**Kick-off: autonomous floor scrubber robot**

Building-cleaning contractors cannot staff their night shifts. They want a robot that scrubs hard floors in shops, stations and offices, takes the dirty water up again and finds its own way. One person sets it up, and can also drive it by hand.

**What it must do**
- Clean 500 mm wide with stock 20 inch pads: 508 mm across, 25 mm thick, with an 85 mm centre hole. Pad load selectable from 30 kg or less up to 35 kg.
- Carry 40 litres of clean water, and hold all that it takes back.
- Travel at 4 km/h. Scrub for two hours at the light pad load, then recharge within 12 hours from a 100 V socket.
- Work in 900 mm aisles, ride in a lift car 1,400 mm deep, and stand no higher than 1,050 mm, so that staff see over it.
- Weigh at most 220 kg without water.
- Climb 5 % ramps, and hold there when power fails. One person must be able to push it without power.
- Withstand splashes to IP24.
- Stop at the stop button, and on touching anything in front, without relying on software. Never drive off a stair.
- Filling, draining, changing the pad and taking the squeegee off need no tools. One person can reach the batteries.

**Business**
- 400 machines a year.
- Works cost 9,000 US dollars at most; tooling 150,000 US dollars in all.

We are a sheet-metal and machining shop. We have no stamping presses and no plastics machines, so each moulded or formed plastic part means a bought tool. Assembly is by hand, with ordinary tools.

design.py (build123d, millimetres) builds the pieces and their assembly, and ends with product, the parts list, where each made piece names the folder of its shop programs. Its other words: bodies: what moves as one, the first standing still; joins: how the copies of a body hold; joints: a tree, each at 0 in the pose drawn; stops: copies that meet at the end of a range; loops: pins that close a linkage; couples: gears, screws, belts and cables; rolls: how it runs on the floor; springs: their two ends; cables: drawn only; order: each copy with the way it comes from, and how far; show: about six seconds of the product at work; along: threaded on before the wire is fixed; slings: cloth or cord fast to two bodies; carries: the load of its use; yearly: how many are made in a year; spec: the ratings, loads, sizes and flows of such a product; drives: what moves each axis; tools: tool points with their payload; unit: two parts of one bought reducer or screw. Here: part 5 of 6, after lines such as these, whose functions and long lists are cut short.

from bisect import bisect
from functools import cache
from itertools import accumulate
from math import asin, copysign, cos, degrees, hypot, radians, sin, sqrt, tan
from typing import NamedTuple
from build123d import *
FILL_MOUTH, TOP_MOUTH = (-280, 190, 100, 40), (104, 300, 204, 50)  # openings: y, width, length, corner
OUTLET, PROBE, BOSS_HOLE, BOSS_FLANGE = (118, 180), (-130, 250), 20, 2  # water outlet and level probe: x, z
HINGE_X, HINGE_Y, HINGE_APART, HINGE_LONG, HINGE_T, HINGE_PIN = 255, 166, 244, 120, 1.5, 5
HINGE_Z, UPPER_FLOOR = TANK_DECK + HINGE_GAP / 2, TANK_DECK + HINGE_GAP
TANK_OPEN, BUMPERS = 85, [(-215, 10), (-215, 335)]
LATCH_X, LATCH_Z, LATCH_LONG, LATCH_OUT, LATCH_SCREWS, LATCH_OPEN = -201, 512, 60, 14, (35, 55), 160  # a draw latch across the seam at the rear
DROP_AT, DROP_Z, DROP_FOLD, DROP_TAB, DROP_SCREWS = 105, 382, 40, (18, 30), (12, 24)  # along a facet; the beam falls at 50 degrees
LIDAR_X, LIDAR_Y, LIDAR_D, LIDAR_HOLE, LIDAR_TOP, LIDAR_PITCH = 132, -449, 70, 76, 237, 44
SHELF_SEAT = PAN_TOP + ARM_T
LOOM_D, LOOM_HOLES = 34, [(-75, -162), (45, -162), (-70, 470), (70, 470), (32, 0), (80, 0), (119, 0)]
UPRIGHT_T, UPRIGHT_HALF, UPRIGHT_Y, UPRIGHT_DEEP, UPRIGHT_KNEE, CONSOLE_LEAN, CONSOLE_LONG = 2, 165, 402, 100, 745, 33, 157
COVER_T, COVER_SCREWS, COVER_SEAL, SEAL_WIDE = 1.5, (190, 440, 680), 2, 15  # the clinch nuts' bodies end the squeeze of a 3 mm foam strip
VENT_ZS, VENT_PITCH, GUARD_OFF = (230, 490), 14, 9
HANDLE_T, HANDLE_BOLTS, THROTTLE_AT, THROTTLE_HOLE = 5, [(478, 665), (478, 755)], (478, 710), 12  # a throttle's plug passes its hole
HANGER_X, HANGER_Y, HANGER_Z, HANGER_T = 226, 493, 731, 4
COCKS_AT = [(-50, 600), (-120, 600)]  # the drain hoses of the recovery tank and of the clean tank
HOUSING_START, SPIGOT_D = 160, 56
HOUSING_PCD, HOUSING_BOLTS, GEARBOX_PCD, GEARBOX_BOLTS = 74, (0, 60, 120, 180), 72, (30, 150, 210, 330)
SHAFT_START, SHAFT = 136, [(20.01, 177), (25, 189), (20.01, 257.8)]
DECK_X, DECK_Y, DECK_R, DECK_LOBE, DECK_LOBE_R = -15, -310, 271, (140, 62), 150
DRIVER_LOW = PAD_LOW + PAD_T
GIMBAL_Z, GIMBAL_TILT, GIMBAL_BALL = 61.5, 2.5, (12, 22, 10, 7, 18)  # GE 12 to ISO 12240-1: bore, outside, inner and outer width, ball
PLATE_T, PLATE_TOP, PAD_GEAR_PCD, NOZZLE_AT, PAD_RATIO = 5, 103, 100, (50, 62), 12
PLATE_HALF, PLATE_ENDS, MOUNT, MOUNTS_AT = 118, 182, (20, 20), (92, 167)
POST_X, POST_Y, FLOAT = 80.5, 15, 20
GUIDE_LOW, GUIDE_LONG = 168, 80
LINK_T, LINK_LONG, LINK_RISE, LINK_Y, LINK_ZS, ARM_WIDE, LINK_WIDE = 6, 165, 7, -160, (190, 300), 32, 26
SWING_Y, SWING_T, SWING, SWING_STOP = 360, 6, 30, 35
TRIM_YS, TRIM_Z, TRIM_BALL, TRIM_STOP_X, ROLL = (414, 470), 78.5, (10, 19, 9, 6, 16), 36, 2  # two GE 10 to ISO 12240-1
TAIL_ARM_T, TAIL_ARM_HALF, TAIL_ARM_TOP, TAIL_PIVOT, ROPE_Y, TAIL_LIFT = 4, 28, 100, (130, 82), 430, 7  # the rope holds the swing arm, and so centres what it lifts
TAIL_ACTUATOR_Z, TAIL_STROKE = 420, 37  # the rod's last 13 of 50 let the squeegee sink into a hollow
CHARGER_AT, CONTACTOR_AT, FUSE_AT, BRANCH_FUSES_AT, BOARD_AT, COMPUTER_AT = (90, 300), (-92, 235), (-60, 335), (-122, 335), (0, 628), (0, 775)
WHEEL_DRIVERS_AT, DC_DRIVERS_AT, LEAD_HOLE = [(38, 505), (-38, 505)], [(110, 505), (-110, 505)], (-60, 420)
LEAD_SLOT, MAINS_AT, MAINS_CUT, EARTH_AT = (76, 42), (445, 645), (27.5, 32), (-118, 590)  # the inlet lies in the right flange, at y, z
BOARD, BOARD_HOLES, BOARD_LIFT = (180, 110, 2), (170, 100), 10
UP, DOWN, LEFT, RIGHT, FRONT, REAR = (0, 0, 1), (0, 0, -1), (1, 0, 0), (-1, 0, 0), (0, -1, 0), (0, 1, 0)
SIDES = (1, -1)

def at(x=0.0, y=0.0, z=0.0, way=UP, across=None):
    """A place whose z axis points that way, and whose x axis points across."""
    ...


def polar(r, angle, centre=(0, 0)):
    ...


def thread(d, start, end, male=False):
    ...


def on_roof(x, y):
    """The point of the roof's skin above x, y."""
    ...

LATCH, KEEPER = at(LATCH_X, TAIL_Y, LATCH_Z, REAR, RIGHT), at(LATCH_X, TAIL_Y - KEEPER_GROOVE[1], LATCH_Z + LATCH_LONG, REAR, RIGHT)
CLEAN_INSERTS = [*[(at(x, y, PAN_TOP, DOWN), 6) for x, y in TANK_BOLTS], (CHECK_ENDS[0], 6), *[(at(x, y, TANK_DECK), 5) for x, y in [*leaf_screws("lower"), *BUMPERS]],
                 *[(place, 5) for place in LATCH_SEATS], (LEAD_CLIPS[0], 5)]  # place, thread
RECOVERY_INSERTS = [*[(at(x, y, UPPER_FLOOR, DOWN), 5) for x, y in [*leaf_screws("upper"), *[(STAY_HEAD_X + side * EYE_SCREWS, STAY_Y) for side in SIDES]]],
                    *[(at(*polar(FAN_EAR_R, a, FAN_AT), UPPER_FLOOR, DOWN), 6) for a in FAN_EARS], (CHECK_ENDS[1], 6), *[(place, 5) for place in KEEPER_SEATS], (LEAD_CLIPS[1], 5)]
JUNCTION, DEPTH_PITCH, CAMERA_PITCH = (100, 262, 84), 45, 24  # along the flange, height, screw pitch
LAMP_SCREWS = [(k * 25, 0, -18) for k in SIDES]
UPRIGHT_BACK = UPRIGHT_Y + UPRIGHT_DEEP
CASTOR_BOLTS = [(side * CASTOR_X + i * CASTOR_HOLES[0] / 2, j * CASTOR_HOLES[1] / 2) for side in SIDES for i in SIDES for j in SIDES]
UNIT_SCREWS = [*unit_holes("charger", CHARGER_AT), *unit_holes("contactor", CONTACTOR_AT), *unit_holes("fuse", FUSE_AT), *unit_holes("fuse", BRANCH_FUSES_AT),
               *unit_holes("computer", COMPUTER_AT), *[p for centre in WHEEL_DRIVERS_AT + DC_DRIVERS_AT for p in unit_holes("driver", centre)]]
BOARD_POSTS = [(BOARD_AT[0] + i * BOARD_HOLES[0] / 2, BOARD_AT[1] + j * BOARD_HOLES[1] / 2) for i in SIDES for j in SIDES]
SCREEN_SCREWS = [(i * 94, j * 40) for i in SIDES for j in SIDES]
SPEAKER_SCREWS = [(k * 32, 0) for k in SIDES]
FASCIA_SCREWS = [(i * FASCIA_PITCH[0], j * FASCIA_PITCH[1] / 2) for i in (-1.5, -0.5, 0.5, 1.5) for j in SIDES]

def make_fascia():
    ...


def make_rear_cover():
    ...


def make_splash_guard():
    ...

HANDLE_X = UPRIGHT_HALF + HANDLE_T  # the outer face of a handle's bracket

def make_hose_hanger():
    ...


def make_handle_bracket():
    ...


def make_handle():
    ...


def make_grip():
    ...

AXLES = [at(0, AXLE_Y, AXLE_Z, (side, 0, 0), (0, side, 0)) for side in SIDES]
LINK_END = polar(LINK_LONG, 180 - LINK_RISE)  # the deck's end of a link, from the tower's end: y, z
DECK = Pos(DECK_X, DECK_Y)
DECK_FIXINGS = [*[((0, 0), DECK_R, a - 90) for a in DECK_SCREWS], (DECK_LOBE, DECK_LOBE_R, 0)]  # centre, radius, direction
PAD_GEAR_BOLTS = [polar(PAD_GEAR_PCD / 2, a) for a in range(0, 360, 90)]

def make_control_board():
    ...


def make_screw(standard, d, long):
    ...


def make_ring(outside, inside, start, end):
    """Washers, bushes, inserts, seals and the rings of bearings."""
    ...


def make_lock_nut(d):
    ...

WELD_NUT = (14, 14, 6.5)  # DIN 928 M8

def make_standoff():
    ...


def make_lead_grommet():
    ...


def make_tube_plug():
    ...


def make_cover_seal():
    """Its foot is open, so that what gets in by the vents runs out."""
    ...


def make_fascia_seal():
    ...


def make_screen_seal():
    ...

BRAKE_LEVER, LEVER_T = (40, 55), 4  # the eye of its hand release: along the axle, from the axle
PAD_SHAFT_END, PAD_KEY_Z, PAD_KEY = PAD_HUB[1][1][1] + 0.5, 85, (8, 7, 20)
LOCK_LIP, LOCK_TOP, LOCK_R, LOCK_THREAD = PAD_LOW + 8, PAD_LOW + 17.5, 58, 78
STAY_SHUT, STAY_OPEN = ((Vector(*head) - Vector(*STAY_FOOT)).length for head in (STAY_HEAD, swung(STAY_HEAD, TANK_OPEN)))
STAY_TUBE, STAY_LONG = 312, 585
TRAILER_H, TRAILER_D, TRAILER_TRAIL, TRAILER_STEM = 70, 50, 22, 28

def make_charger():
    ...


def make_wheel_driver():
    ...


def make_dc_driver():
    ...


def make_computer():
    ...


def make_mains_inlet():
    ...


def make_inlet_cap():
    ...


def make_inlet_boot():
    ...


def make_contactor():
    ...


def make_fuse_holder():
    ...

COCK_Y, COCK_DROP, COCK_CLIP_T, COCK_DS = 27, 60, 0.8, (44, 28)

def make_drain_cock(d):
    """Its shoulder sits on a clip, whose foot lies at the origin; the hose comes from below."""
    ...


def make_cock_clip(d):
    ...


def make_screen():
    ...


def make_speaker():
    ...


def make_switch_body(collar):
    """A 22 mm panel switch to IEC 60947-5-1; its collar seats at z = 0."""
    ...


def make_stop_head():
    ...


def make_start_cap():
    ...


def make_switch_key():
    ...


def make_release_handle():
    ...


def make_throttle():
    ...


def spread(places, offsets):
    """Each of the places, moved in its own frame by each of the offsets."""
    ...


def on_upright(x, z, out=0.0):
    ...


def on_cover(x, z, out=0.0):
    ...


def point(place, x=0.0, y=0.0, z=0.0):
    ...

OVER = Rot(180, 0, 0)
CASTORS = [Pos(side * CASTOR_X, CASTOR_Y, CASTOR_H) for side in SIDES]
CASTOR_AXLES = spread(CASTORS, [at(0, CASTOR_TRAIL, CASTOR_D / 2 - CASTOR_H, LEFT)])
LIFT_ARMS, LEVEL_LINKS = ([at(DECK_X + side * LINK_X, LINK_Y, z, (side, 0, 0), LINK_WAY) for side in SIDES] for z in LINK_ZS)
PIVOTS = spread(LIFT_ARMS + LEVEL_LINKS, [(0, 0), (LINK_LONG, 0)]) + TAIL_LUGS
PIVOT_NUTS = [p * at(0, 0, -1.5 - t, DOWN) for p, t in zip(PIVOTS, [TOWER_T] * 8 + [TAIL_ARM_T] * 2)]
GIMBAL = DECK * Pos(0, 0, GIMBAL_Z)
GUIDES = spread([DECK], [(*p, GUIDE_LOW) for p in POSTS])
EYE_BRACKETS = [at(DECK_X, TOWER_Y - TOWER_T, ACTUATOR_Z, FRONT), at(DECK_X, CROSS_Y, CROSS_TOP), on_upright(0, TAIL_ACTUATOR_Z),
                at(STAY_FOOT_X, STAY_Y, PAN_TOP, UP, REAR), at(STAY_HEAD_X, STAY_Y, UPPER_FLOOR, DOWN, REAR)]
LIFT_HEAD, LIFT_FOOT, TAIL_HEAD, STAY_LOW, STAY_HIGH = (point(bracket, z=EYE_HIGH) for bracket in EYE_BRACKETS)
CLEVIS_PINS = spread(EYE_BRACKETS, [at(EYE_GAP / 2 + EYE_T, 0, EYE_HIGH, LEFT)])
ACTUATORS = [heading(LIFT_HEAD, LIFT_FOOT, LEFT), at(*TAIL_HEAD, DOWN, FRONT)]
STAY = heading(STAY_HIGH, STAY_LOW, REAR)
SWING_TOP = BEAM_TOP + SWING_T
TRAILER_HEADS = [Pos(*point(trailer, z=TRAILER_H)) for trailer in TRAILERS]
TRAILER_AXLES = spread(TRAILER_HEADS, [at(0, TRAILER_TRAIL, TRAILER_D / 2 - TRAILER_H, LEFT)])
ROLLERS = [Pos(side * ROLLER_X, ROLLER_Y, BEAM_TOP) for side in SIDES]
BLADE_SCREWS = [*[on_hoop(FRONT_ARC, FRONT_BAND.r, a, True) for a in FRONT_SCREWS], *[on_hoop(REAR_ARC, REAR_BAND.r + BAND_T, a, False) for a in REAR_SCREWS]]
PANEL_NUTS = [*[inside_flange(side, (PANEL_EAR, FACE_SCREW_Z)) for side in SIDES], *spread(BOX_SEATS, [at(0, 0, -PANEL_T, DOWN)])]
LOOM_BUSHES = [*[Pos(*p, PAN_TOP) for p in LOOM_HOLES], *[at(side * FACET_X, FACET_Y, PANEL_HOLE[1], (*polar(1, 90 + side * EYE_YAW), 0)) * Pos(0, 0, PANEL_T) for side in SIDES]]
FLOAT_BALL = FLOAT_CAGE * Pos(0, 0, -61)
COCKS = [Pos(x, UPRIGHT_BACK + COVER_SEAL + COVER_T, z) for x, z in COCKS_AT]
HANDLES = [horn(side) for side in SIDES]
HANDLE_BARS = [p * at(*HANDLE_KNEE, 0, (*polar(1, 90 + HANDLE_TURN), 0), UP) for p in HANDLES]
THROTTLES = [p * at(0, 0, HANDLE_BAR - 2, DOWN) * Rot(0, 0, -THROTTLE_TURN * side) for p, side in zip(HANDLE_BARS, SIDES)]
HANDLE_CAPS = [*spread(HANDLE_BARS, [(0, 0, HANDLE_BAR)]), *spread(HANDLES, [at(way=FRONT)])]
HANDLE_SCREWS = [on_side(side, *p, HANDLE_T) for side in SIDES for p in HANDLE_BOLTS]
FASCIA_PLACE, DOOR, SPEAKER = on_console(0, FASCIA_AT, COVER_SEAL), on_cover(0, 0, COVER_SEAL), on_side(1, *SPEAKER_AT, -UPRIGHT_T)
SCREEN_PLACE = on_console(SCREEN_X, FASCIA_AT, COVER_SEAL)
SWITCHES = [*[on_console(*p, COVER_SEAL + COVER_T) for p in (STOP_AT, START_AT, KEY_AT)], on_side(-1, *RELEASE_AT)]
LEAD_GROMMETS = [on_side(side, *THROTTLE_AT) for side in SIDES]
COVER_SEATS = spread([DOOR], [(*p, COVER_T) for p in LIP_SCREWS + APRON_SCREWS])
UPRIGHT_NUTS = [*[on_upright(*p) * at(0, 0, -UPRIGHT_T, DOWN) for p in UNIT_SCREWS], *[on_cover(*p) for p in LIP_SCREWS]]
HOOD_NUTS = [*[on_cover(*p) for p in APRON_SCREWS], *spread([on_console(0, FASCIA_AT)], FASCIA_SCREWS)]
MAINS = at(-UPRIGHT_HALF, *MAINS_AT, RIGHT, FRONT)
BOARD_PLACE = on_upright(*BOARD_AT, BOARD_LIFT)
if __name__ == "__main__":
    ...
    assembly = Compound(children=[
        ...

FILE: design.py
        COCKS[0] * make_drain_cock(COCK_DS[0]),  # Drain cock-1
        COCKS[1] * make_drain_cock(COCK_DS[1]),  # Small drain cock-1
        COCKS[0] * make_cock_clip(COCK_DS[0]),  # Cock clip-1
        COCKS[1] * make_cock_clip(COCK_DS[1]),  # Small cock clip-1
        *[on_cover(*p, COVER_SEAL + COVER_T + COCK_CLIP_T) * make_screw("ISO7380", 4, 8) for p in COCKS_AT],  # Clip screw
        *[on_cover(*p, COVER_SEAL) * OVER * make_lock_nut(4) for p in COCKS_AT],  # Clip nut

        on_upright(*CHARGER_AT) * make_charger(),  # Charger-1
        MAINS * make_mains_inlet(),  # Mains inlet-1
        MAINS * make_inlet_cap(),  # Inlet cap-1
        MAINS * make_inlet_boot(),  # Inlet boot-1
        on_upright(*EARTH_AT, -UPRIGHT_T) * make_ring(4, 0, 0, 12),  # Earth stud-1
        on_upright(*EARTH_AT) * make_lock_nut(4),  # Earth nut-1
        on_upright(*CONTACTOR_AT) * make_contactor(),  # Contactor-1
        on_upright(*FUSE_AT) * make_fuse_holder(),  # Main fuse-1
        on_upright(*BRANCH_FUSES_AT) * make_fuse_holder(),  # Branch fuses-1
        on_upright(*COMPUTER_AT) * make_computer(),  # Computer-1
        *[on_upright(*p) * make_wheel_driver() for p in WHEEL_DRIVERS_AT],  # Wheel driver
        *[on_upright(*p) * make_dc_driver() for p in DC_DRIVERS_AT],  # DC motor driver
        *[on_upright(*p, 2) * make_screw("ISO7380", 4, 6) for p in UNIT_SCREWS],  # Unit screw, thread lock
        *[on_upright(*p) * make_standoff() for p in BOARD_POSTS],  # Board standoff
        BOARD_PLACE * make_control_board(),  # Control board-1
        *[on_upright(*p, BOARD_LIFT + BOARD[2]) * make_screw("ISO7380", 3, 6) for p in BOARD_POSTS],  # Board screw
        DOOR * make_rear_cover(),  # Rear cover-1
        *[at(0, UPRIGHT_BACK + COVER_SEAL, z, FRONT) * make_splash_guard() for z in VENT_ZS],  # Splash guard
        DOOR * make_cover_seal(),  # Cover seal-1
        *[p * make_lead_grommet() for p in LEAD_GROMMETS],  # Lead grommet
        *[p * make_screw("ISO7380", 4, 8) for p in COVER_SEATS + spread([FASCIA_PLACE], [(*p, COVER_T) for p in FASCIA_SCREWS])],  # Rear cover screw
        FASCIA_PLACE * make_fascia(),  # Fascia-1
        FASCIA_PLACE * make_fascia_seal(),  # Fascia seal-1
        SCREEN_PLACE * make_screen_seal(),  # Screen seal-1
        SCREEN_PLACE * make_screen(),  # Touch panel-1
        SPEAKER * make_speaker(),  # Speaker-1
        *[p * make_screw("ISO7380", 3, 6) for p in spread([SCREEN_PLACE * Pos(0, 0, COVER_T)], SCREEN_SCREWS) + spread([SPEAKER * Pos(0, 0, UPRIGHT_T)], SPEAKER_SCREWS)],  # Console screw
        SWITCHES[0] * make_switch_body(11),  # Emergency stop-1
        SWITCHES[0] * make_stop_head(),  # Emergency stop head-1
        SWITCHES[1] * make_switch_body(7),  # Start button-1
        SWITCHES[1] * make_start_cap(),  # Start button cap-1
        SWITCHES[2] * make_switch_body(12),  # Key switch-1
        SWITCHES[2] * make_switch_key(),  # Switch key-1
        SWITCHES[3] * make_switch_body(7),  # Brake release-1
        SWITCHES[3] * make_release_handle(),  # Brake release handle-1
        *[p * make_ring(29, 22, -COVER_T - 6, -COVER_T) for p in [*SWITCHES[:3], SWITCHES[3] * Pos(0, 0, COVER_T - UPRIGHT_T)]],  # Switch nut
        *[at(x, 0, 0, LEFT, REAR) * make_handle_bracket() for x in (UPRIGHT_HALF, -HANDLE_X)],  # Handle bracket
        at(0, HANGER_Y + HANGER_T, 0, FRONT) * make_hose_hanger(),  # Hose hanger-1
        *[p * make_handle() for p in HANDLES],  # Handle
        *[p * make_tube_plug() for p in HANDLE_CAPS],  # Handle cap
        *[p * make_throttle() for p in THROTTLES],  # Throttle lever
        *[p * make_grip() for p in spread(HANDLE_BARS, [(0, 0, 1)])],  # Grip
        *[p * make_screw("ISO4762", 6, 16) for p in HANDLE_SCREWS],  # Handle bolt
        *[p * OVER * make_lock_nut(6) for p in spread(HANDLE_SCREWS, [(0, 0, -HANDLE_T - UPRIGHT_T)])],  # Handle nut
    ])


# ---------------------------------------------------------------- product

def each(name, *numbers):
    """The copies of a piece: so many from the first, or those in a list of numbers."""
    return [f"{name}-{k}" for k in (range(1, numbers[0] + 1) if len(numbers) == 1 else numbers)]


def nth(k, *names):
    return [f"{name}-{k}" for name in names]


def made(material, finish, *names):
    return {name: {"folder": name.lower().replace(" ", "_"), "material": material, "finish": finish} for name in names}


def unit(name, finish, material, grams, *threads, **more):
    return {"bought": name, "finish": finish, "material": material, "grams": grams, **({"threads": list(threads)} if threads else {}), **more}


def screws(size, *names, finish="stainless steel"):
    return {name: {"bought": size, "finish": finish} for name in names}


def put(copies, way, travel):
    return {"put": [copies] if isinstance(copies, str) else list(copies), "from": [round(v, 4) for v in way], "travel": travel}


def axis(place, way=UP):
    return [round(v, 5) for v in (place * Pos(*way)).position - place.position]


def driven(name, places, travel=25, first=1):
    """Screws, pins or nuts that come in along their own axes; those that share a direction go in one step."""
    steps = {}
    for k, place in enumerate(places, first):
        steps.setdefault(tuple(round(v, 4) + 0 for v in axis(place)), []).append(f"{name}-{k}")
    return [put(copies, way, travel) for way, copies in steps.items()]


def against(way):
    return [-v for v in way]


def run(d, finish, *points, body="frame"):
    """A cable or hose through its points; a name among them says which body holds the points that follow, and an axis is a point with its direction."""
    held = []
    for p in points:
        if isinstance(p, str):
            body = p
        else:
            held.append((body, p.position, p.direction) if isinstance(p, Axis) else (body, Vector(*p), None))
    legs = [(b[1] - a[1]).normalized() for a, b in zip(held, held[1:])]
    ways = [(a + b).normalized() for a, b in zip([legs[0], *legs], [*legs, legs[-1]])]
    return {"d": d, "finish": finish, "through": [[name, [round(v, 2) for v in p], [round(v, 3) for v in given or way]] for (name, p, given), way in zip(held, ways)]}


def mirrored(side, *points):
    return [p if isinstance(p, str) else (side * p[0], *p[1:]) for p in points]


STEEL, STAINLESS, BLACK, GREY, RUBBER = "mild steel S235", "stainless steel 304", "#1b1b1c paint", "#55585c paint", "black rubber"
WHEEL_DRIVE = "brushless motor 24 V 150 W 3200 rpm with planetary gearbox 30:1, spring brake 0.5 N m with hand release lever, and encoder"
PAD_DRIVE = "DC motor 24 V 560 W 2760 rpm with planetary gearbox 12:1, thrust bearing and lip seal"
ACTUATOR = "electric linear actuator 24 V 1100 N 6 mm/s, stroke 50, self-locking, with end switches and potentiometer"
CASTOR, TRAILER = "swivel castor 100 x 32, plate 100 x 85, 150 kg", "swivel castor 50 x 18, stem M8, 40 kg"
GAS_SPRING, FLOAT_VALVE = "gas spring with eyes 8/18, stroke 250, length 585, 120 N, damped, wide eyes for 6 mm pins", "ball float shut-off for 38 mm pipe, with worm-drive clip"
STOP, START, KEY = "emergency stop button 22 mm, 2 NC, 24 V 6 A, IP65", "start push button 22 mm, 24 V 6 A, IP65", "key switch 22 mm, 24 V 10 A, IP65"
DRAW_LATCH, LIMIT_SWITCH = "rubber draw latch with T handle and stainless keeper, 150 N", "sealed plunger limit switch, 1 NC with positive opening, 24 V 2 A, 1.8 mm to trip, 6 mm overtravel, IP67"
GIMBAL_BEARING, TRIM_BEARING = (f"spherical plain bearing GE {d} C, {d} x {outside} x {wide}, stainless, PTFE lined" for d, outside, wide, *_ in (GIMBAL_BALL, TRIM_BALL))
RELEASE, STRAINER_COCK = "twist-lock pull handle M22 for a Bowden cable, 20 mm stroke", "water strainer 80 mesh with shut-off cock, 6 mm barbs"
P_CLIP = "P-clip DIN 3016 9 x 12 for M5, stainless with EPDM liner"
SWITCH_THREAD = thread(22, (0, 0, 0), (0, 0, -14), True)

PIECES = {
    **made("HDPE", "#f1f1ef plastic", "Clean tank", "Recovery tank"),
    **made("ABS", "#18191a plastic", "Fill lid", "Top lid", "Face cover", "Shelf cover", "Deck cover", "Hatch", "Camera bezel"),
    **made("ABS", "#6b7178 plastic", "Eye housing"),
    **made("acrylic", "clear", "Eye lens"),
    **made("acrylic", "#ffffff plastic", "Light diffuser"),
    **made("PC", "#0b0b0d plastic", "Sensor window"),
    **made("HDPE", "black plastic", "Battery tray"),
    **made("PP-GF30", "black plastic", "Pad driver"),
    **made("PA6-GF30", "#8d9094 plastic", "Wheel hub"),
    **made("acetal (POM)", "#f2f2ee plastic", "Wall roller", "Lock plate"),
    **made("rubber NBR", "#4b4d50 rubber", "Tyre"),
    **made("rubber NR", "#b9793f rubber", "Front blade", "Rear blade"),
    **made("rubber EPDM", RUBBER, "Grip", "Sonar sleeve"),
    **made("foam", "black foam", "Lid gasket"),
    **made("FR4", "white", "Ring board"),
    **made("FR4", "green", "Control board"),
    **made(STEEL, BLACK, "Frame pan", "Castor channel", "Lift tower", "Tail lug", "Upright", "Rear cover", "Hose hanger", "Handle", "Fender", "Fender plate", "Lift arm", "Level link", "Cross bar",
           "Yoke", "Guide tube", "Deck plate", "Tail arm", "Swing boss", "Swing arm", "Left shelf arm", "Right shelf arm", "Sensor panel", "Battery strap", "Splash guard", "Console hood", "Fascia", "Handle bracket", "Beam carrier"),
    **made(STAINLESS, BLACK, "Squeegee beam", "Front web", "Rear web", "Suction port", "Castor bracket", "End guard", "Exhaust port"),
    **made(STAINLESS, "stainless steel", "Front band", "Rear band", "Lower hinge leaf", "Upper hinge leaf", "Eye bracket", "Standpipe", "Baffle", "Inlet elbow"),
    **made("stainless steel 303", "stainless steel", "Hinge pin", "Guide post", "Seal sleeve", "Drive stud", "Gimbal pin", "Hub core"),
    **made("stainless spring steel 301", "stainless steel", "Lock spring"),
    **made("aluminium 5052-H32", "aluminium", "Bumper ring"),
    **made(STAINLESS, "stainless steel", "Deck spring"),
    **made("steel C45", "zinc steel", "Wheel shaft"),
    **made("aluminium 6061-T6", "aluminium", "Bearing housing", "Pad hub"),
    **made("aluminium 6061-T6", BLACK, "Roller block"),

    **screws("ISO7380 M3x6", "Board screw", "Console screw", "Drop sensor screw"),
    **screws("ISO7380 M3x6", "Hatch screw", finish="blackened steel"),
    **screws("ISO7380 M3x8", "Camera screw"),
    **screws("ISO7380 M4x6", "Saddle screw", "Unit screw, thread lock", "Strainer screw, thread lock"),
    **screws("ISO7380 M4x8", "Junction box screw", "Pump screw", "Clip screw"),
    **screws("ISO7380 M4x8", "Face screw", "Rear cover screw", finish="blackened steel"),
    **screws("ISO7380 M4x10", "Shelf screw", "Deck cover screw", finish="blackened steel"),
    **screws("ISO7380 M4x12", "Lidar screw", "Lamp screw", "Catch screw"),
    **screws("ISO7380 M4x20", "Switch screw, thread lock"),
    **screws("ISO7380 M5x8", "Tower screw, thread lock"),
    **screws("ISO7380 M5x10", "Blade screw", "Buffer screw", "Hinge screw", "Latch screw", "Lead clip screw", "Bracket screw, thread lock"),
    **screws("ISO7380 M5x12", "Bracket bolt", "Pad lock screw, thread lock"),
    **screws("ISO7380 M6x8", "Ring screw, thread lock"),
    **screws("ISO7380 M6x10", "Mount screw, thread lock"),
    **screws("ISO7380 M6x12", "Check strap screw"),
    **screws("ISO7380 M8x16", "Castor screw, thread lock"),
    **screws("ISO7380 M8x35", "Pad bolt, thread lock"),
    **screws("ISO4762 M5x8", "Arm screw, thread lock"),
    **screws("ISO4762 M5x12", "Panel screw, thread lock"),
    **screws("ISO4762 M6x16", "Tank bolt", "Handle bolt"),
    **screws("ISO4762 M6x20", "Fan screw, thread lock"),
    **screws("ISO4762 M6x50", "Gearbox screw"),
    **screws("ISO4762 M8x10", "Roll stop, thread lock"),
    **screws("ISO4762 M8x16", "Swing stop"),
    **screws("ISO4762 M8x20", "Drive screw, thread lock", "Wheel bolt, thread lock", "Pad motor screw, thread lock", "Post screw, thread lock"),
    **screws("ISO4762 M10x35", "Trim stud, thread lock"),
    **screws("ISO2338 10x24", "Drive dowel"),
    **screws("ISO7089 M8", "Pad washer"),
    **screws("TAPPING 2.9x9.5", "Ring board screw", "Bezel screw", finish="blackened steel"),
    **screws("ISO4032 M8", "Height nut", "Pivot nut", "Stop nut"),
    **screws("ISO4032 M10", "Trim lock nut"),
    **screws("ISO4032 M12", "Swing nut, thread lock"),
    **screws("ISO4035 M6", "Adjuster nut"),
    **screws("ISO4035 M10", "Trim nut"),
    **screws("ISO10511 M4", "Clip nut", "Earth nut"),
    **screws("ISO7040 M5", "Bracket nut"),
    **screws("ISO7040 M6", "Strap nut", "Handle nut"),
    **screws("CLINCH M3", "Small clinch nut", finish="zinc steel"),
    **screws("CLINCH M4", "Clinch nut", finish="zinc steel"),
    **screws("CLINCH M4", "Ring clinch nut"),
    **screws("STUD M4x12", "Earth stud", finish="zinc steel"),
    **screws("ROD M6x270", "Tie rod"),
    **screws("DIN6799 3.2", "Hinge clip"),
    **screws("DIN6799 5", "Clevis clip"),
    **screws("INSERT M3x3", "Hatch insert", finish="brass"),
    **screws("BEARING 6204", "Bearing inner ring", "Bearing outer ring", finish="steel"),
    "Shaft seal": unit("radial lip seal DIN 3760 25 x 40 x 7, NBR", RUBBER, "rubber NBR", 8),
    "Gearbox key": unit("parallel key DIN 6885 A 6 x 6 x 20", "steel", "steel", 5),
    "Wheel key": unit("parallel key DIN 6885 A 6 x 6 x 32", "steel", "steel", 9),
    "Pad key": unit("parallel key DIN 6885 A 8 x 7 x 20", "steel", "steel", 8),
    "Wheel washer": unit("shaft end washer M8, 32 x 4", "stainless steel", "stainless steel", 23),
    "Pad lock washer": unit("large washer ISO7093 M5, 15 x 1.2", "stainless steel", "stainless steel", 1.5),
    "Check strap washer": unit("large washer ISO7093 M6, 18 x 1.6", "stainless steel", "stainless steel", 3),
    "Check strap": unit("polyester webbing strap 20 x 2 with two 6 mm eyelets", "black fabric", "fabric", 12),
    "Gimbal ball": unit(GIMBAL_BEARING, "stainless steel", "stainless steel", 8),
    "Gimbal race": unit(GIMBAL_BEARING, "stainless steel", "stainless steel", 8),
    "Trim ball": unit(TRIM_BEARING, "stainless steel", "stainless steel", 6),
    "Trim race": unit(TRIM_BEARING, "stainless steel", "stainless steel", 5),
    "Bumper mount": unit("rubber buffer mount 20 x 20 M6, two tapped holes, chloroprene, 10 N/mm sideways", RUBBER, "rubber", 17, *[thread(6, (0, 0, z), (0, 0, z + way)) for z, way in ((0, 6), (MOUNT[1], -6))]),
    "Latch base": unit(DRAW_LATCH, "stainless steel", "stainless steel", 32),
    "Latch handle": unit(DRAW_LATCH, RUBBER, "rubber EPDM", 18),
    "Latch keeper": unit(DRAW_LATCH, "stainless steel", "stainless steel", 32),
    "Sheath adjuster": unit("Bowden cable adjuster M6 x 22 for a 5 mm sheath", "stainless steel", "stainless steel", 6, thread(6, (0, 0, 0), (0, 0, -22), True)),
    "Wire terminal": unit("swaged stud terminal M6 x 22 for 2 mm wire rope", "stainless steel", "stainless steel", 7, thread(6, (0, 0, 0), (0, 0, -22), True)),
    "Handle cap": unit("ribbed polyethylene stopper for 25 x 1.5 tube", "grey plastic", "HDPE", 3),
    "Hook facing": unit("weldable polypropylene hook facing for 20 inch pad drivers", "black plastic", "PP", 90),
    "Pad lock base": unit("base of a two-piece centre lock for floor pads with an 85 hole", "black plastic", "PP", 22, thread(LOCK_THREAD, (0, 0, LOCK_LIP + 3), (0, 0, DRIVER_LOW - 3))),
    "Pad lock": unit("screw cap of a two-piece centre lock for floor pads with an 85 hole", "black plastic", "PP", 26, thread(LOCK_THREAD, (0, 0, LOCK_LIP + 3), (0, 0, LOCK_TOP), True)),
    "Weld nut": unit("square weld nut DIN 928 M8", "steel", STEEL, 7, thread(8, (0, 0, 0), (0, 0, WELD_NUT[2]))),
    "Beam nut": unit("square weld nut DIN 928 M8, stainless", "stainless steel", STAINLESS, 7, thread(8, (0, 0, 0), (0, 0, WELD_NUT[2]))),
    "Large insert": unit("spin-weld plug for polyethylene tanks with a blind brass insert M6 x 12", "white plastic", "HDPE", 4.5, thread(6, (0, 0, 0), (0, 0, -12))),
    "Small insert": unit("spin-weld plug for polyethylene tanks with a blind brass insert M5 x 10", "white plastic", "HDPE", 3.5, thread(5, (0, 0, 0), (0, 0, -10))),
    "Loom saddle": unit("cable saddle 54 x 14, nylon", "black plastic", "PA6", 2),
    "Lead clip": unit(P_CLIP, "stainless steel", "stainless steel", 5.2),
    "Lead clip liner": unit(P_CLIP, RUBBER, "rubber EPDM", 1),
    "Slot grommet": unit("oval cable grommet for a 76 x 42 slot, EPDM", RUBBER, "rubber EPDM", 4),
    "Cock clip": unit("spring clip for 44 mm, stainless", "stainless steel", "stainless steel", 15, flexible=True),
    "Small cock clip": unit("spring clip for 28 mm, stainless", "stainless steel", "stainless steel", 10, flexible=True),
    "Shelf washer": unit("EPDM sealing washer M4, 8 x 1", RUBBER, "rubber EPDM", 0.05),
    "Post washer": unit("large washer ISO7093 M8, 24 x 2", "stainless steel", "stainless steel", 6),
    "Pivot bush": unit("flanged plain bush 10 x 12 x 7, flange 18, plastic", "dark grey plastic", "PA6", 0.6),
    "Swing bush": unit("flanged plain bush 16 x 18 x 12, flange 24, plastic", "dark grey plastic", "PA6", 1.3),
    "Guide bush": unit("wrapped plain bush 16 x 18 x 15, PTFE lined", "bronze", "bronze", 6),
    "Pivot screw, thread lock": unit("shoulder screw 10 x 8, M8, stainless", "stainless steel", "stainless steel", 19, thread(8, (0, 0, 0), (0, 0, -13), True)),
    "Roller screw": unit("shoulder screw 10 x 20, M8, stainless", "stainless steel", "stainless steel", 27, thread(8, (0, 0, 0), (0, 0, -16), True)),
    "Swing pin": unit("shoulder screw 16 x 40, M12, ISO 7379", "stainless steel", "stainless steel", 112, thread(12, (0, 0, 0), (0, 0, -18), True)),
    "Clevis pin": unit("clevis pin 6 x 30 with groove, hardened, zinc plated", "zinc steel", "steel", 7),
    "Star knob": unit("star knob 40, M8x20 stud, DIN 6336", "black plastic", "PA6", 32, thread(8, (0, 0, 0), (0, 0, -20), True)),
    "Board standoff": unit("hexagon standoff M3 x 10, male and female", "brass", "brass", 2, thread(3, (0, 0, 0), (0, 0, -6), True), thread(3, (0, 0, BOARD_LIFT), (0, 0, BOARD_LIFT - 7))),
    "Rubber buffer": unit("rubber buffer 22 x 8 with steel washer", RUBBER, "rubber", 4),
    "Cable grommet": unit("cable grommet 30 in a 34 hole, EPDM", RUBBER, "rubber EPDM", 3),
    "Lead grommet": unit("slit cable grommet 4 in a 12 hole, EPDM", RUBBER, "rubber EPDM", 0.8),
    "Cover seal": unit("self-adhesive closed-cell EPDM foam strip 15 x 3, cut to length and joined", "black foam", "foam", 9),
    "Fascia seal": unit("self-adhesive closed-cell EPDM foam strip 15 x 3, cut to length and joined, as a frame", "black foam", "foam", 6),
    "Screen seal": unit("self-adhesive closed-cell EPDM foam strip 6 x 2, cut to length and joined", "black foam", "foam", 1),
    "Fan gasket": unit("closed-cell EPDM foam ring 50 x 39 x 6.4", "black foam", "foam", 1),
    "Hose clip": unit("worm-drive hose clip 32 to 50, DIN 3017, stainless", "stainless steel", "stainless steel", 18),
    "Lid strip": unit("self-adhesive EPDM sponge strip 9 x 6, cut to length and joined", "black foam", "foam", 8),
    "Pipe socket": unit("spin-weld socket for 38 mm pipe in polyethylene tanks, with O-ring and slit collar", "white plastic", "HDPE", 18),
    "Drain spigot": unit("spin-weld hose barb 38 mm for polyethylene tanks", "white plastic", "HDPE", 12),
    "Drain elbow": unit("spin-weld elbow with a 19 mm hose barb for polyethylene tanks", "white plastic", "HDPE", 11),

    "Wheel gearbox": unit(WHEEL_DRIVE, "aluminium", "steel", 950, *[thread(6, (*p, HOUSING_START), (*p, HOUSING_START - 16)) for p in (polar(GEARBOX_PCD / 2, a) for a in GEARBOX_BOLTS)]),
    "Wheel gearbox output": unit(WHEEL_DRIVE, "steel", "steel", 400),
    "Wheel motor stator": unit(WHEEL_DRIVE, BLACK, "steel", 1100),
    "Wheel motor rotor": unit(WHEEL_DRIVE, "steel", "steel", 500),
    "Wheel brake": unit(WHEEL_DRIVE, "zinc steel", "steel", 400, thread(6, *[(0, BRAKE_LEVER[1], BRAKE_LEVER[0] + k * LEVER_T / 2) for k in SIDES])),
    "Wheel encoder": unit(WHEEL_DRIVE, "black plastic", "PA6", 40),
    "Pad gearbox": unit(PAD_DRIVE, BLACK, "aluminium", 1900, *[thread(8, (*p, PLATE_TOP), (*p, PLATE_TOP + 18)) for p in PAD_GEAR_BOLTS]),
    "Pad gearbox output": unit(PAD_DRIVE, "steel", "steel", 1500, thread(8, (0, 0, PAD_SHAFT_END), (0, 0, PAD_SHAFT_END + 18))),
    "Pad motor stator": unit(PAD_DRIVE, BLACK, "steel", 4800),
    "Pad motor rotor": unit(PAD_DRIVE, "steel", "steel", 2700),
    "Actuator": unit(ACTUATOR, GREY, "aluminium", 750),
    "Actuator rod": unit(ACTUATOR, "stainless steel", "stainless steel", 130),
    "Gas spring tube": unit(GAS_SPRING, BLACK, "steel", 170),
    "Gas spring rod": unit(GAS_SPRING, "chrome", "steel", 130),
    "Castor plate": unit(CASTOR, "zinc steel", "steel", 280),
    "Castor fork": unit(CASTOR, "zinc steel", "steel", 380),
    "Castor wheel": unit(CASTOR, "grey rubber", "PA6", 220),
    "Squeegee castor stem": unit(TRAILER, "zinc steel", "steel", 45, thread(8, (0, 0, 0), (0, 0, TRAILER_STEM), True)),
    "Squeegee castor fork": unit(TRAILER, "zinc steel", "steel", 70),
    "Squeegee castor wheel": unit(TRAILER, "grey rubber", "PA6", 30),
    "Pad": unit("floor pad 20 inch, red, nonwoven polyester", "#d8283c felt", "felt", 330),
    "Suction fan": unit("two-stage bypass suction fan with flat motor 24 V 380 W, 1.9 m3/min, tangential outlet 38 mm", GREY, "steel", 2200),
    "Float cage": unit(FLOAT_VALVE, "black plastic", "PP", 70),
    "Float ball": unit(FLOAT_VALVE, "white plastic", "PP", 10),
    "Elbow cuff": unit("elbow hose cuff 38 mm, soft PVC", "dark grey plastic", "TPE", 50),
    "Port cuff": unit("straight hose cuff 38 mm, soft PVC", "dark grey plastic", "TPE", 25),
    "Drain cock": unit("drain hose cock 38 mm", "dark grey plastic", "TPE", 130),
    "Small drain cock": unit("drain hose cock 19 mm", "dark grey plastic", "TPE", 50),
    "Tank boss": unit("spin-weld boss M12 for polyethylene tanks", "white plastic", "HDPE", 4, thread(12, (0, 0, BOSS_FLANGE), (0, 0, -14))),
    "Water outlet": unit("hose barb M12 to 6 mm, with captive O-ring", "white plastic", "acetal", 10, thread(12, (0, 0, 0), (0, 0, -16), True)),
    "Water nozzle": unit("hose barb M8 to 6 mm", "brass", "brass", 14, thread(8, (0, 0, 0), (0, 0, -7), True)),
    "Strainer": unit(STRAINER_COCK, "white plastic", "PP", 100),
    "Strainer cock lever": unit(STRAINER_COCK, "blue plastic", "PP", 4),
    "Level probe": unit("optical level probe M12, 5 V, with captive O-ring", "white plastic", "PC", 8, thread(12, (0, 0, 0), (0, 0, -16), True)),
    "Water valve": unit("solenoid valve 24 V 6 W, normally closed, 6 mm barbs", "black plastic", "PA6", 150),
    "Water pump": unit("diaphragm water pump 24 V 15 W, 2 L/min, 6 mm barbs", "black plastic", "PP", 380),
    "Battery": unit("deep-cycle lead battery 12 V 155 Ah, BCI group GC12", "#6f1d22 plastic", "PP", 39000),
    "Charger": unit("on-board battery charger 100 V AC to 24 V 18 A, isolated, with 10 A drive interlock contact", "aluminium", "aluminium", 1700),
    "Mains inlet": unit("IEC appliance inlet C14, 10 A, with fuse, snap-in, 2 mm panel", "black plastic", "PA6", 17),
    "Inlet cap": unit("tethered splash cap for a C14 inlet, silicone, IP54", RUBBER, "silicone", 6),
    "Inlet boot": unit("insulating boot for the terminals of a C14 inlet, soft PVC", "black plastic", "TPE", 6),

    "Contactor": unit("DC contactor 24 V 100 A, 150 A for a minute", "black plastic", "PA6", 300),
    "Main fuse": unit("fuse block with 80 A strip fuse, 25 A and 10 A blade fuses and minus stud", "black plastic", "PA6", 110),
    "Branch fuses": unit("four-way fuse block with one 40 A and three 20 A blade fuses and a minus bar", "black plastic", "PA6", 110),
    "Computer": unit("edge computer 24 V 15 W with inertial sensor, CAN and LTE modem", "black anodised aluminium", "aluminium", 420),
    "Wheel driver": unit("brushless motor driver 24 V 20 A peak, CAN, encoder and forward-enable inputs, settable braking current", "aluminium", "aluminium", 280),
    "DC motor driver": unit("DC motor driver 24 V 50 A peak, CAN, current sensing, forward-enable input", "aluminium", "aluminium", 360),
    "Junction box": unit("sealed sensor hub 24 V, Ethernet, USB and I/O sockets", "dark grey plastic", "PA6", 120),
    "Lidar": unit("2D lidar 24 V 3 W, 270 degrees, 10 m", "#101011 plastic", "PC", 230, *[thread(4, (k * LIDAR_PITCH / 2, 0, SHELF_SEAT), (k * LIDAR_PITCH / 2, 0, SHELF_SEAT + 9)) for k in SIDES]),
    "Camera": unit("wide-angle USB camera 5 V 1 W", "#101011 plastic", "aluminium", 70, *[thread(3, (k * CAMERA_PITCH / 2, 0, 0), (k * CAMERA_PITCH / 2, 0, 8)) for k in SIDES]),
    "Depth sensor": unit("infrared depth camera, USB 5 V 3 W", "#101011 plastic", "aluminium", 160, *[thread(3, (k * DEPTH_PITCH / 2, 0, 0), (k * DEPTH_PITCH / 2, 0, 8)) for k in SIDES]),
    "Drop sensor": unit("infrared time-of-flight drop sensor 24 V, 1 m", "#101011 plastic", "ABS", 15, *[thread(3, (0, y, 0), (0, y, 6)) for y in DROP_SCREWS]),
    "Ultrasonic sensor": unit("sealed ultrasonic sensor 40 kHz, 22 mm", "#242526 plastic", "ABS", 18),
    "Amber lamp": unit("amber LED marker lamp 24 V 1 W", "#e8641c plastic", "PC", 45, *[thread(4, p, (p[0], 9, p[2])) for p in LAMP_SCREWS]),
    "Touch panel": unit("7 inch touch panel 24 V 5 W, sealed glass front", "#15171a plastic", "glass", 420, *[thread(3, (*p, 0), (*p, -8)) for p in SCREEN_SCREWS]),
    "Speaker": unit("speaker 50 mm, 8 ohm 3 W, splash proof", "black plastic", "ABS", 50, *[thread(3, (*p, 0), (*p, -6)) for p in SPEAKER_SCREWS]),
    "Emergency stop": unit(STOP, "yellow plastic", "PA6", 45, SWITCH_THREAD),
    "Emergency stop head": unit(STOP, "red plastic", "PA6", 15),
    "Start button": unit(START, "black plastic", "PA6", 35, SWITCH_THREAD),
    "Start button cap": unit(START, "green plastic", "PA6", 2),
    "Key switch": unit(KEY, "chrome", "zinc", 60, SWITCH_THREAD),
    "Switch key": unit(KEY, "nickel", "brass", 8),
    "Brake release": unit(RELEASE, "zinc steel", "zinc", 60, SWITCH_THREAD),
    "Brake release handle": unit(RELEASE, "yellow plastic", "PA6", 20),
    "Switch nut": unit("panel nut M22 x 1.5", "black plastic", "PA6", 2, thread(22, (0, 0, -COVER_T), (0, 0, -COVER_T - 6))),
    "Throttle lever": unit("hall throttle lever with split clamp for 25 mm bar, 5 V", "black plastic", "PA6", 60),
    "Bumper switch": unit(LIMIT_SWITCH, "dark grey plastic", "PA6", 35),
    "Bumper switch plunger": unit(LIMIT_SWITCH, "stainless steel", "stainless steel", 8),
}

LARGE_INSERTS, SMALL_INSERTS = ([(tank, p) for tank, found in (("Clean tank-1", CLEAN_INSERTS), ("Recovery tank-1", RECOVERY_INSERTS)) for p, m in found if m == size] for size in (6, 5))
INSERTS = [(f"{name}-{k}", tank, p) for name, found in (("Large insert", LARGE_INSERTS), ("Small insert", SMALL_INSERTS)) for k, (tank, p) in enumerate(found, 1)]
PIVOT_HOSTS = [*each("Lift arm", 1, 1, 2, 2), *each("Level link", 1, 1, 2, 2), *each("Tail lug", 2)]
CLINCHED = each("Clinch nut", len(UPRIGHT_NUTS + PANEL_NUTS + HOOD_NUTS))
IN_UPRIGHT, IN_PANEL, IN_HOOD = CLINCHED[:len(UPRIGHT_NUTS)], CLINCHED[len(UPRIGHT_NUTS):-len(HOOD_NUTS)], CLINCHED[-len(HOOD_NUTS):]
NAMED_SIDES = ((1, "left", 1), (2, "right", -1))
SQUEEGEE = ["Squeegee beam-1", "Front web-1", "Rear web-1", *each("Beam nut", 2), "Suction port-1", *each("Castor bracket", 2), *each("End guard", 2)]

BODIES = {
    "frame": ["Frame pan-1"],
    **{f"{name} wheel": [*nth(k, "Wheel shaft", "Seal sleeve", "Gearbox key", "Wheel key", "Wheel gearbox output", "Hub core", "Wheel hub", "Tyre", "Wheel washer", "Wheel bolt, thread lock"), *each("Bearing inner ring", 2 * k - 1, 2 * k)]
       for k, name, _ in NAMED_SIDES},
    **{f"{name} {part}": nth(k, piece) for k, name, _ in NAMED_SIDES for part, piece in (("rotor", "Wheel motor rotor"), ("castor", "Castor fork"), ("castor wheel", "Castor wheel"),
       ("squeegee castor", "Squeegee castor fork"), ("squeegee wheel", "Squeegee castor wheel"), ("wall roller", "Wall roller"))},
    "lift arms": [*each("Lift arm", 2), "Cross bar-1", *each("Pivot bush", 4), *nth(2, "Eye bracket", "Clevis pin", "Clevis clip"), *each("Bracket screw, thread lock", 1, 2)],
    **{f"{name} link": [f"Level link-{k}", *each("Pivot bush", 2 * k + 3, 2 * k + 4)] for k, name, _ in NAMED_SIDES},
    "yoke": ["Yoke-1", *each("Guide tube", 2), *each("Guide bush", 4), *each("Pivot screw, thread lock", 2, 4, 6, 8), *each("Pivot nut", 2, 4, 6, 8)],
    "lift actuator": ["Actuator-1"],
    "lift rod": ["Actuator rod-1"],
    "deck": [*nth(1, "Deck plate", "Pad gearbox", "Pad motor stator", "Water nozzle", "Deck cover", "Hatch"), *each("Guide post", 2), *each("Deck spring", 2), *each("Post washer", 2), *each("Post screw, thread lock", 4),
             *each("Pad motor screw, thread lock", 4), *each("Deck cover screw", len(DECK_FIXINGS)), *each("Hatch insert", 4), *each("Hatch screw", 4), "Bumper ring-1", *each("Ring clinch nut", len(DECK_FIXINGS)),
             *[name for part in ("Bumper mount", "Mount screw, thread lock", "Ring screw, thread lock", "Switch screw, thread lock") for name in each(part, 4)], *each("Bumper switch", 2), *each("Bumper switch plunger", 2)],
    "pad": [*nth(1, "Pad gearbox output", "Pad key", "Pad hub", "Gimbal pin", "Gimbal ball", "Pad washer", "Pad bolt, thread lock"), *each("Drive dowel", 3)],
    "pad driver": [*nth(1, "Lock plate", "Gimbal race", "Lock spring", "Pad driver", "Hook facing", "Pad", "Pad lock base", "Pad lock"),
                   *[name for part in ("Catch screw", "Drive stud", "Pad lock washer", "Pad lock screw, thread lock") for name in each(part, 3)]],
    "pad rotor": ["Pad motor rotor-1"],
    "squeegee rod": ["Actuator rod-2"],
    "tail arm": ["Tail arm-1", "Swing boss-1", *each("Swing bush", 2), *each("Pivot screw, thread lock", 9, 10), *each("Pivot nut", 9, 10)],
    "swing arm": [*nth(1, "Swing arm", "Swing pin", "Swing nut, thread lock", "Swing stop", "Stop nut"),
                  *[name for part in ("Roll stop, thread lock", "Trim stud, thread lock", "Trim nut", "Trim ball", "Trim lock nut") for name in each(part, 2)]],
    "squeegee": [*SQUEEGEE, *nth(1, "Beam carrier", "Port cuff", "Front blade", "Rear blade", "Front band", "Rear band"), *each("Trim race", 2), *each("Star knob", 2),
                 *each("Blade screw", len(BLADE_SCREWS)), *each("Squeegee castor stem", 2), *each("Height nut", 4), *each("Roller block", 2), *each("Roller screw", 2)],
    "recovery tank": [*nth(1, "Recovery tank", "Suction fan", "Standpipe", "Baffle", "Float cage", "Inlet elbow", "Drain spigot", "Fan gasket"), *each("Port cuff", 2, 4), *[name for name, tank, _ in INSERTS if tank == "Recovery tank-1"],
                      "Upper hinge leaf-1", *each("Hinge screw", 5, 6, 7, 8), *each("Pipe socket", 2), *each("Hose clip", 5), *each("Fan screw, thread lock", 3), "Elbow cuff-1", *nth(2, "Check strap washer", "Check strap screw"),
                      *nth(5, "Eye bracket", "Clevis pin", "Clevis clip"), *each("Bracket screw, thread lock", 5, 6), "Latch keeper-1", *each("Latch screw", 3, 4), *nth(2, "Lead clip", "Lead clip liner", "Lead clip screw")],
    "latch": ["Latch handle-1"],
    "float": ["Float ball-1"],
    "stay rod": ["Gas spring rod-1"],
    "stay tube": ["Gas spring tube-1"],
    "fill lid": ["Fill lid-1"],
    "top lid": ["Top lid-1", "Lid gasket-1", "Lid strip-1"],
}

JOINS = [
    *[["Frame pan-1", other, "weld"] for other in ("Castor channel-1", "Lift tower-1", "Upright-1", "Exhaust port-1", *each("Tail lug", 2))],
    *[[*nth(k, "Fender", "Fender plate"), "weld"] for k in (1, 2)],
    *[[f"{part}-{k}", host, "weld"] for part, host in (("Lift arm", "Cross bar-1"), ("Guide tube", "Yoke-1")) for k in (1, 2)],
    *[[SQUEEGEE[0], other, "weld"] for other in SQUEEGEE[1:]],
    ["Swing boss-1", "Tail arm-1", "weld"], ["Baffle-1", "Standpipe-1", "weld"], *[[guard, "Rear cover-1", "weld"] for guard in each("Splash guard", 2)],
    ["Console hood-1", "Upright-1", "weld"], *[[*nth(k, "Handle", "Handle bracket"), "weld"] for k in (1, 2)], ["Hose hanger-1", "Handle bracket-1", "weld"],
    *[[*nth(k, "Wheel hub", "Hub core"), "overmould"] for k in (1, 2)],
    *[[dowel, "Pad hub-1", "press"] for dowel in each("Drive dowel", 3)], ["Gimbal race-1", "Lock plate-1", "press"], *[[race, "Beam carrier-1", "press"] for race in each("Trim race", 2)],
    *[[nut, "Bumper ring-1", "press"] for nut in each("Ring clinch nut", len(DECK_FIXINGS))], *[[f"Handle cap-{k}", f"Handle-{2 - k % 2}", "press"] for k in range(1, 5)],
    *[[f"Pivot bush-{k}", host, "press"] for k, host in enumerate(PIVOT_HOSTS, 1)],
    *[[f"{part}-{k}", f"{host}-{(k + 1) // 2}", "press"] for part, host in (("Guide bush", "Guide tube"), ("Bearing inner ring", "Wheel shaft"), ("Bearing outer ring", "Bearing housing")) for k in range(1, 5)],
    *[[bush, "Swing boss-1", "press"] for bush in each("Swing bush", 2)],
    *[[grommet, "Frame pan-1" if k < len(LOOM_HOLES) else "Sensor panel-1", "press"] for k, grommet in enumerate(each("Cable grommet", len(LOOM_BUSHES)))],
    *[[name, "Deck cover-1", "press"] for name in each("Hatch insert", 4)],  # melted in with a hot tip
    *[[name, "Upright-1", "press"] for name in [*IN_UPRIGHT, *each("Small clinch nut", 4), "Earth stud-1", "Slot grommet-1", *each("Lead grommet", 2)]], ["Mains inlet-1", "Upright-1", "snap"],
    *[[name, "Sensor panel-1", "press"] for name in IN_PANEL], *[[name, "Console hood-1", "press"] for name in IN_HOOD],
    *[[nut, "Castor channel-1", "weld"] for nut in each("Weld nut", len(CASTOR_BOLTS))],
    *[[boss, "Clean tank-1", "weld"] for boss in (*each("Tank boss", 2), "Drain elbow-1")], *[[fitting, "Recovery tank-1", "weld"] for fitting in (*each("Pipe socket", 2), "Drain spigot-1")],  # spin welds
    *[[name, tank, "weld"] for name, tank, _ in INSERTS],
    ["Hook facing-1", "Pad driver-1", "weld"],  # ultrasonic spots
    *[[stud, "Lock spring-1", "snap"] for stud in each("Drive stud", 3)],  # a twist lock: the heads hang on the lock plate, the steel necks take the torque, the barbs keep it from turning back
    *[[*nth(k, *pair), how] for k in (1, 2) for *pair, how in (("Shaft seal", "Bearing housing", "press"), ("Tyre", "Wheel hub", "glue"), ("Eye lens", "Eye housing", "glue"),
                                                                ("Light diffuser", "Eye lens", "glue"), ("Ultrasonic sensor", "Sonar sleeve", "press"))],
    *[[f"{part}-{k}", host, how] for k in (1, 2) for part, host, how in (("Eye housing", "Face cover-1", "glue"), ("Sonar sleeve", "Face cover-1", "press"), ("Grip", f"Handle-{k}", "press"), ("Throttle lever", f"Handle-{k}", "clamp"))],
    ["Sensor window-1", "Face cover-1", "glue"], ["Lid gasket-1", "Top lid-1", "glue"], ["Lid strip-1", "Top lid-1", "glue"],
    *[[f"Pipe socket-{k}", pipe, "press"] for k, pipe in enumerate(nth(1, "Standpipe", "Inlet elbow"), 1)],  # into the O-ring; the clips then draw the collars shut
    *[[f"Hose clip-{k}", held, "clamp"] for k, held in enumerate([*each("Pipe socket", 2), "Elbow cuff-1", *each("Port cuff", 4, 2, 3)], 1)],
    ["Port cuff-2", "Suction fan-1", "press"], ["Port cuff-3", "Exhaust port-1", "press"],
    *[[cover, "Mains inlet-1", "press"] for cover in nth(1, "Inlet cap", "Inlet boot")], ["Cover seal-1", "Rear cover-1", "glue"], *[[seal, "Fascia-1", "glue"] for seal in nth(1, "Fascia seal", "Screen seal")],
    ["Float cage-1", "Standpipe-1", "clamp"], ["Elbow cuff-1", "Inlet elbow-1", "press"], ["Port cuff-4", "Drain spigot-1", "press"], ["Port cuff-1", "Suction port-1", "press"],
    ["Drain cock-1", "Cock clip-1", "clamp"], ["Small drain cock-1", "Small cock clip-1", "clamp"],
    ["Battery tray-1", "Frame pan-1", "rests"], *[[battery, "Battery tray-1", "rests"] for battery in each("Battery", 2)],  # the strap's rods hold them down
]


def hinge(name, on, moves, place, way, **more):
    return {"name": name, "type": "hinge", "on": on, "moves": moves, "at": point(place), "axis": list(way), **more}


def slide(name, on, moves, place, way, travel, **more):
    return {**hinge(name, on, moves, place, way, range=list(travel), **more), "type": "slide"}


LIFT_STROKE = (-1.5, 14)  # the deck goes from 5 up to 43 down
JOINTS = [
    *[joint for k, name, side in NAMED_SIDES for joint in (
        hinge(f"{name} wheel", "frame", f"{name} wheel", AXLES[k - 1] * Pos(0, 0, SHAFT[0][1]), LEFT),
        hinge(f"{name} rotor", "frame", f"{name} rotor", AXLES[k - 1] * Pos(0, 0, 77), LEFT),
        hinge(f"{name} castor swivel", "frame", f"{name} castor", CASTORS[k - 1] * Pos(0, 0, -11), UP),
        hinge(f"{name} castor roll", f"{name} castor", f"{name} castor wheel", CASTOR_AXLES[k - 1], LEFT))],
    hinge("actuator tilt", "frame", "lift actuator", ACTUATORS[0], LEFT),
    slide("deck lift", "lift actuator", "lift rod", ACTUATORS[0] * Pos(0, 0, 120), axis(ACTUATORS[0]), LIFT_STROKE),
    hinge("lift arm", "frame", "lift arms", Pos(DECK_X, LINK_Y, LINK_ZS[0]), LEFT),
    hinge("yoke level", "lift arms", "yoke", Pos(DECK_X, LINK_Y + LINK_END[0], LINK_ZS[0] + LINK_END[1]), LEFT),
    *[hinge(f"{name} link", "frame", f"{name} link", LEVEL_LINKS[k - 1], LEFT) for k, name, _ in NAMED_SIDES],
    slide("deck float", "yoke", "deck", GUIDES[0] * Pos(0, 0, GUIDE_LONG / 2), UP, (0, FLOAT), after={"deck lift": 5}),
    hinge("pad", "deck", "pad", DECK * Pos(0, 0, PLATE_TOP + 15), UP),
    {**hinge("pad gimbal", "pad", "pad driver", GIMBAL, UP, range={"tilt": [-GIMBAL_TILT, GIMBAL_TILT], "lean": [-GIMBAL_TILT, GIMBAL_TILT], "turn": [-0.4, 0.4]}, holds_by="load"), "type": "ball"},
    hinge("pad rotor", "deck", "pad rotor", DECK * Pos(0, 0, 270), UP),
    slide("squeegee lift", "frame", "squeegee rod", ACTUATORS[1] * Pos(0, 0, 120), UP, (0, TAIL_STROKE)),
    hinge("tail arm", "frame", "tail arm", Pos(0, *TAIL_PIVOT), LEFT, range=[0, TAIL_LIFT]),
    hinge("squeegee swing", "tail arm", "swing arm", Pos(0, SWING_Y, SWING_TOP + 20), UP, range=[-SWING, SWING], holds_by="load"),
    # The two castors set the beam's roll and the blades' bend. The rear ball's nuts set its pitch: 0.5 mm there evens out 4 mm of bend between the middle and the tips
    hinge("squeegee roll", "swing arm", "squeegee", Pos(0, sum(TRIM_YS) / 2, TRIM_Z), REAR, range=[-ROLL, ROLL], holds_by="load", after={"squeegee lift": TAIL_STROKE}),
    *[joint for k, name, side in NAMED_SIDES for joint in (
        hinge(f"{name} squeegee castor swivel", "squeegee", f"{name} squeegee castor", TRAILER_HEADS[k - 1] * Pos(0, 0, -6), UP),
        hinge(f"{name} squeegee castor roll", f"{name} squeegee castor", f"{name} squeegee wheel", TRAILER_AXLES[k - 1], LEFT),
        hinge(f"{name} wall roller", "squeegee", f"{name} wall roller", ROLLERS[k - 1] * Pos(0, 0, 10), UP))],
    hinge("latch", "frame", "latch", LATCH * Pos(0, 0, LATCH_OUT), RIGHT, range=[0, LATCH_OPEN], holds_by=["Latch handle-1", "Latch keeper-1"]),
    # The latch holds the tank shut with 64 N m, and its empty weight with 33 against the gas spring's 17; past half way the damped spring lifts it, and holds it against the check strap
    hinge("tank", "frame", "recovery tank", Pos(HINGE_X, HINGE_Y, HINGE_Z), REAR, range=[0, TANK_OPEN], holds_by=["Gas spring tube-1", "Gas spring rod-1"], after={"latch": LATCH_OPEN}),
    slide("float", "recovery tank", "float", FLOAT_BALL, UP, (0, 36), holds_by="load"),
    hinge("stay tilt", "frame", "stay rod", Pos(*STAY_LOW), REAR),
    slide("stay", "stay rod", "stay tube", STAY * Pos(0, 0, STAY_TUBE - 10), against(axis(STAY)), (0, round(STAY_OPEN - STAY_SHUT, 2))),
    slide("fill lid", "frame", "fill lid", Pos(*on_roof(0, FILL_MOUTH[0])), UP, (0, 15), loose=True),  # both lids lift off
    slide("top lid", "recovery tank", "top lid", Pos(*on_roof(0, TOP_MOUTH[0])), UP, (0, 15), loose=True, holds_by=["Lid strip-1", "Recovery tank-1"]),
]


def wheel_drive(k, side):
    out, inward = (side, 0, 0), (-side, 0, 0)
    rings = [nth(n, "Bearing inner ring", "Bearing outer ring") for n in (2 * k - 1, 2 * k)]
    return [
        {"group": f"wheel drive {k}", "steps": [
            {"put": [f"Wheel shaft-{k}"]}, put(rings[0], inward, 45), put(rings[1], out, 72), put(f"Bearing housing-{k}", out, 100), put(f"Seal sleeve-{k}", out, 58), put(f"Shaft seal-{k}", out, 55),
            put(nth(k, "Gearbox key", "Wheel key"), UP, 12),
            put(nth(k, "Wheel gearbox", "Wheel gearbox output", "Wheel motor stator", "Wheel motor rotor", "Wheel brake", "Wheel encoder"), inward, 35),
            put([f"Gearbox screw-{4 * k - n}" for n in range(4)], out, 65),
            group(f"cable end {k}", ("Wire terminal-1", "Sheath adjuster-1")[k - 1], put(f"Adjuster nut-{k}", inward, 18)), put(f"@cable end {k}", out, 16)]},
        put(f"@wheel drive {k}", DOWN, 90),
        {"group": f"fender {k}", "steps": [{"put": [f"Fender plate-{k}"]}, put(f"Fender-{k}", out, 10)]},
        put(f"@fender {k}", out, 60), put([f"Drive screw, thread lock-{4 * k - n}" for n in range(4)], out, 30),
        {"group": f"wheel {k}", "steps": [{"put": [f"Hub core-{k}"]}, put(f"Wheel hub-{k}", inward, 60), put(f"Tyre-{k}", inward, 55)]},
        put(f"@wheel {k}", out, 65), put(f"Wheel washer-{k}", out, 20), put(f"Wheel bolt, thread lock-{k}", out, 40)]


def pinned(k):
    return [put(f"Clevis pin-{k}", axis(CLEVIS_PINS[k - 1]), 32), put(f"Clevis clip-{k}", axis(CLEVIS_PINS[k - 1], RIGHT), 12)]


def bracket(k, fasteners):
    return [put(f"Eye bracket-{k}", axis(EYE_BRACKETS[k - 1]), 10), put(fasteners, axis(EYE_BRACKETS[k - 1]), 14)]


def bushes(*numbers):
    return [put(f"Pivot bush-{k}", against(axis(PIVOTS[k - 1])), 10) for k in numbers]


def inserts(tank):
    ways = {}
    for name, host, place in INSERTS:
        if host == tank:
            ways.setdefault(tuple(axis(place)), []).append(name)
    return [put(names, way, 20) for way, names in ways.items()]


def group(name, first, *steps):
    return {"group": name, "steps": [{"put": [first]}, *steps]}


ORDER = [
    {"put": ["Frame pan-1"]}, group("channel", "Castor channel-1", put(each("Weld nut", len(CASTOR_BOLTS)), UP, 10)), put("@channel", DOWN, 40), put(each("Tail lug", 2), DOWN, 30),
    group("upright", "Upright-1", put([*IN_UPRIGHT[:len(UNIT_SCREWS)], *each("Small clinch nut", 4), "Earth stud-1"], FRONT, 14), put(IN_UPRIGHT[len(UNIT_SCREWS):], REAR, 6),
          group("hood", "Console hood-1", *driven("Clinch nut", HOOD_NUTS, 6, len(CLINCHED) - len(HOOD_NUTS) + 1)), put("@hood", UP, 30)),
    put("@upright", UP, 30), put(["Lift tower-1", "Exhaust port-1"], UP, 30), *bushes(9, 10),
    put(each("Cable grommet", len(LOOM_HOLES)), UP, 10), put("Slot grommet-1", REAR, 8), put(each("Loom saddle", 2), DOWN, 10), put(each("Saddle screw", 4), DOWN, 10),
    *[put(nth(k, "Castor plate", "Castor fork", "Castor wheel"), DOWN, 20) for k in (1, 2)], put(each("Castor screw, thread lock", len(CASTOR_BOLTS)), DOWN, 20),
    *wheel_drive(1, 1), *wheel_drive(2, -1),
    *bracket(1, each("Tower screw, thread lock", 2)), *bracket(4, each("Bracket screw, thread lock", 3, 4)), *bracket(3, each("Bracket bolt", 2)), put(each("Bracket nut", 2), FRONT, 12),

    group("tail", "Tail arm-1", put("Swing boss-1", UP, 40), put("Swing bush-1", DOWN, 15), put("Swing bush-2", UP, 15),
          group("swing", "Swing arm-1", put("Swing stop-1", UP, 20), put("Stop nut-1", DOWN, 14), put(each("Roll stop, thread lock", 2), UP, 14), put(each("Trim stud, thread lock", 2), DOWN, 40), put(each("Trim nut", 2), UP, 30),
                group("carrier", "Beam carrier-1", *[put(nth(k, "Trim race", "Trim ball"), UP, 12) for k in (1, 2)]), put("@carrier", UP, 26), put(each("Trim lock nut", 2), UP, 16)),
          put("@swing", DOWN, 15), put("Swing pin-1", UP, 62), put("Swing nut, thread lock-1", DOWN, 15)),
    put("@tail", DOWN, 45), *driven("Pivot screw, thread lock", PIVOTS[8:], 25, 9), *driven("Pivot nut", PIVOT_NUTS[8:], 10, 9),
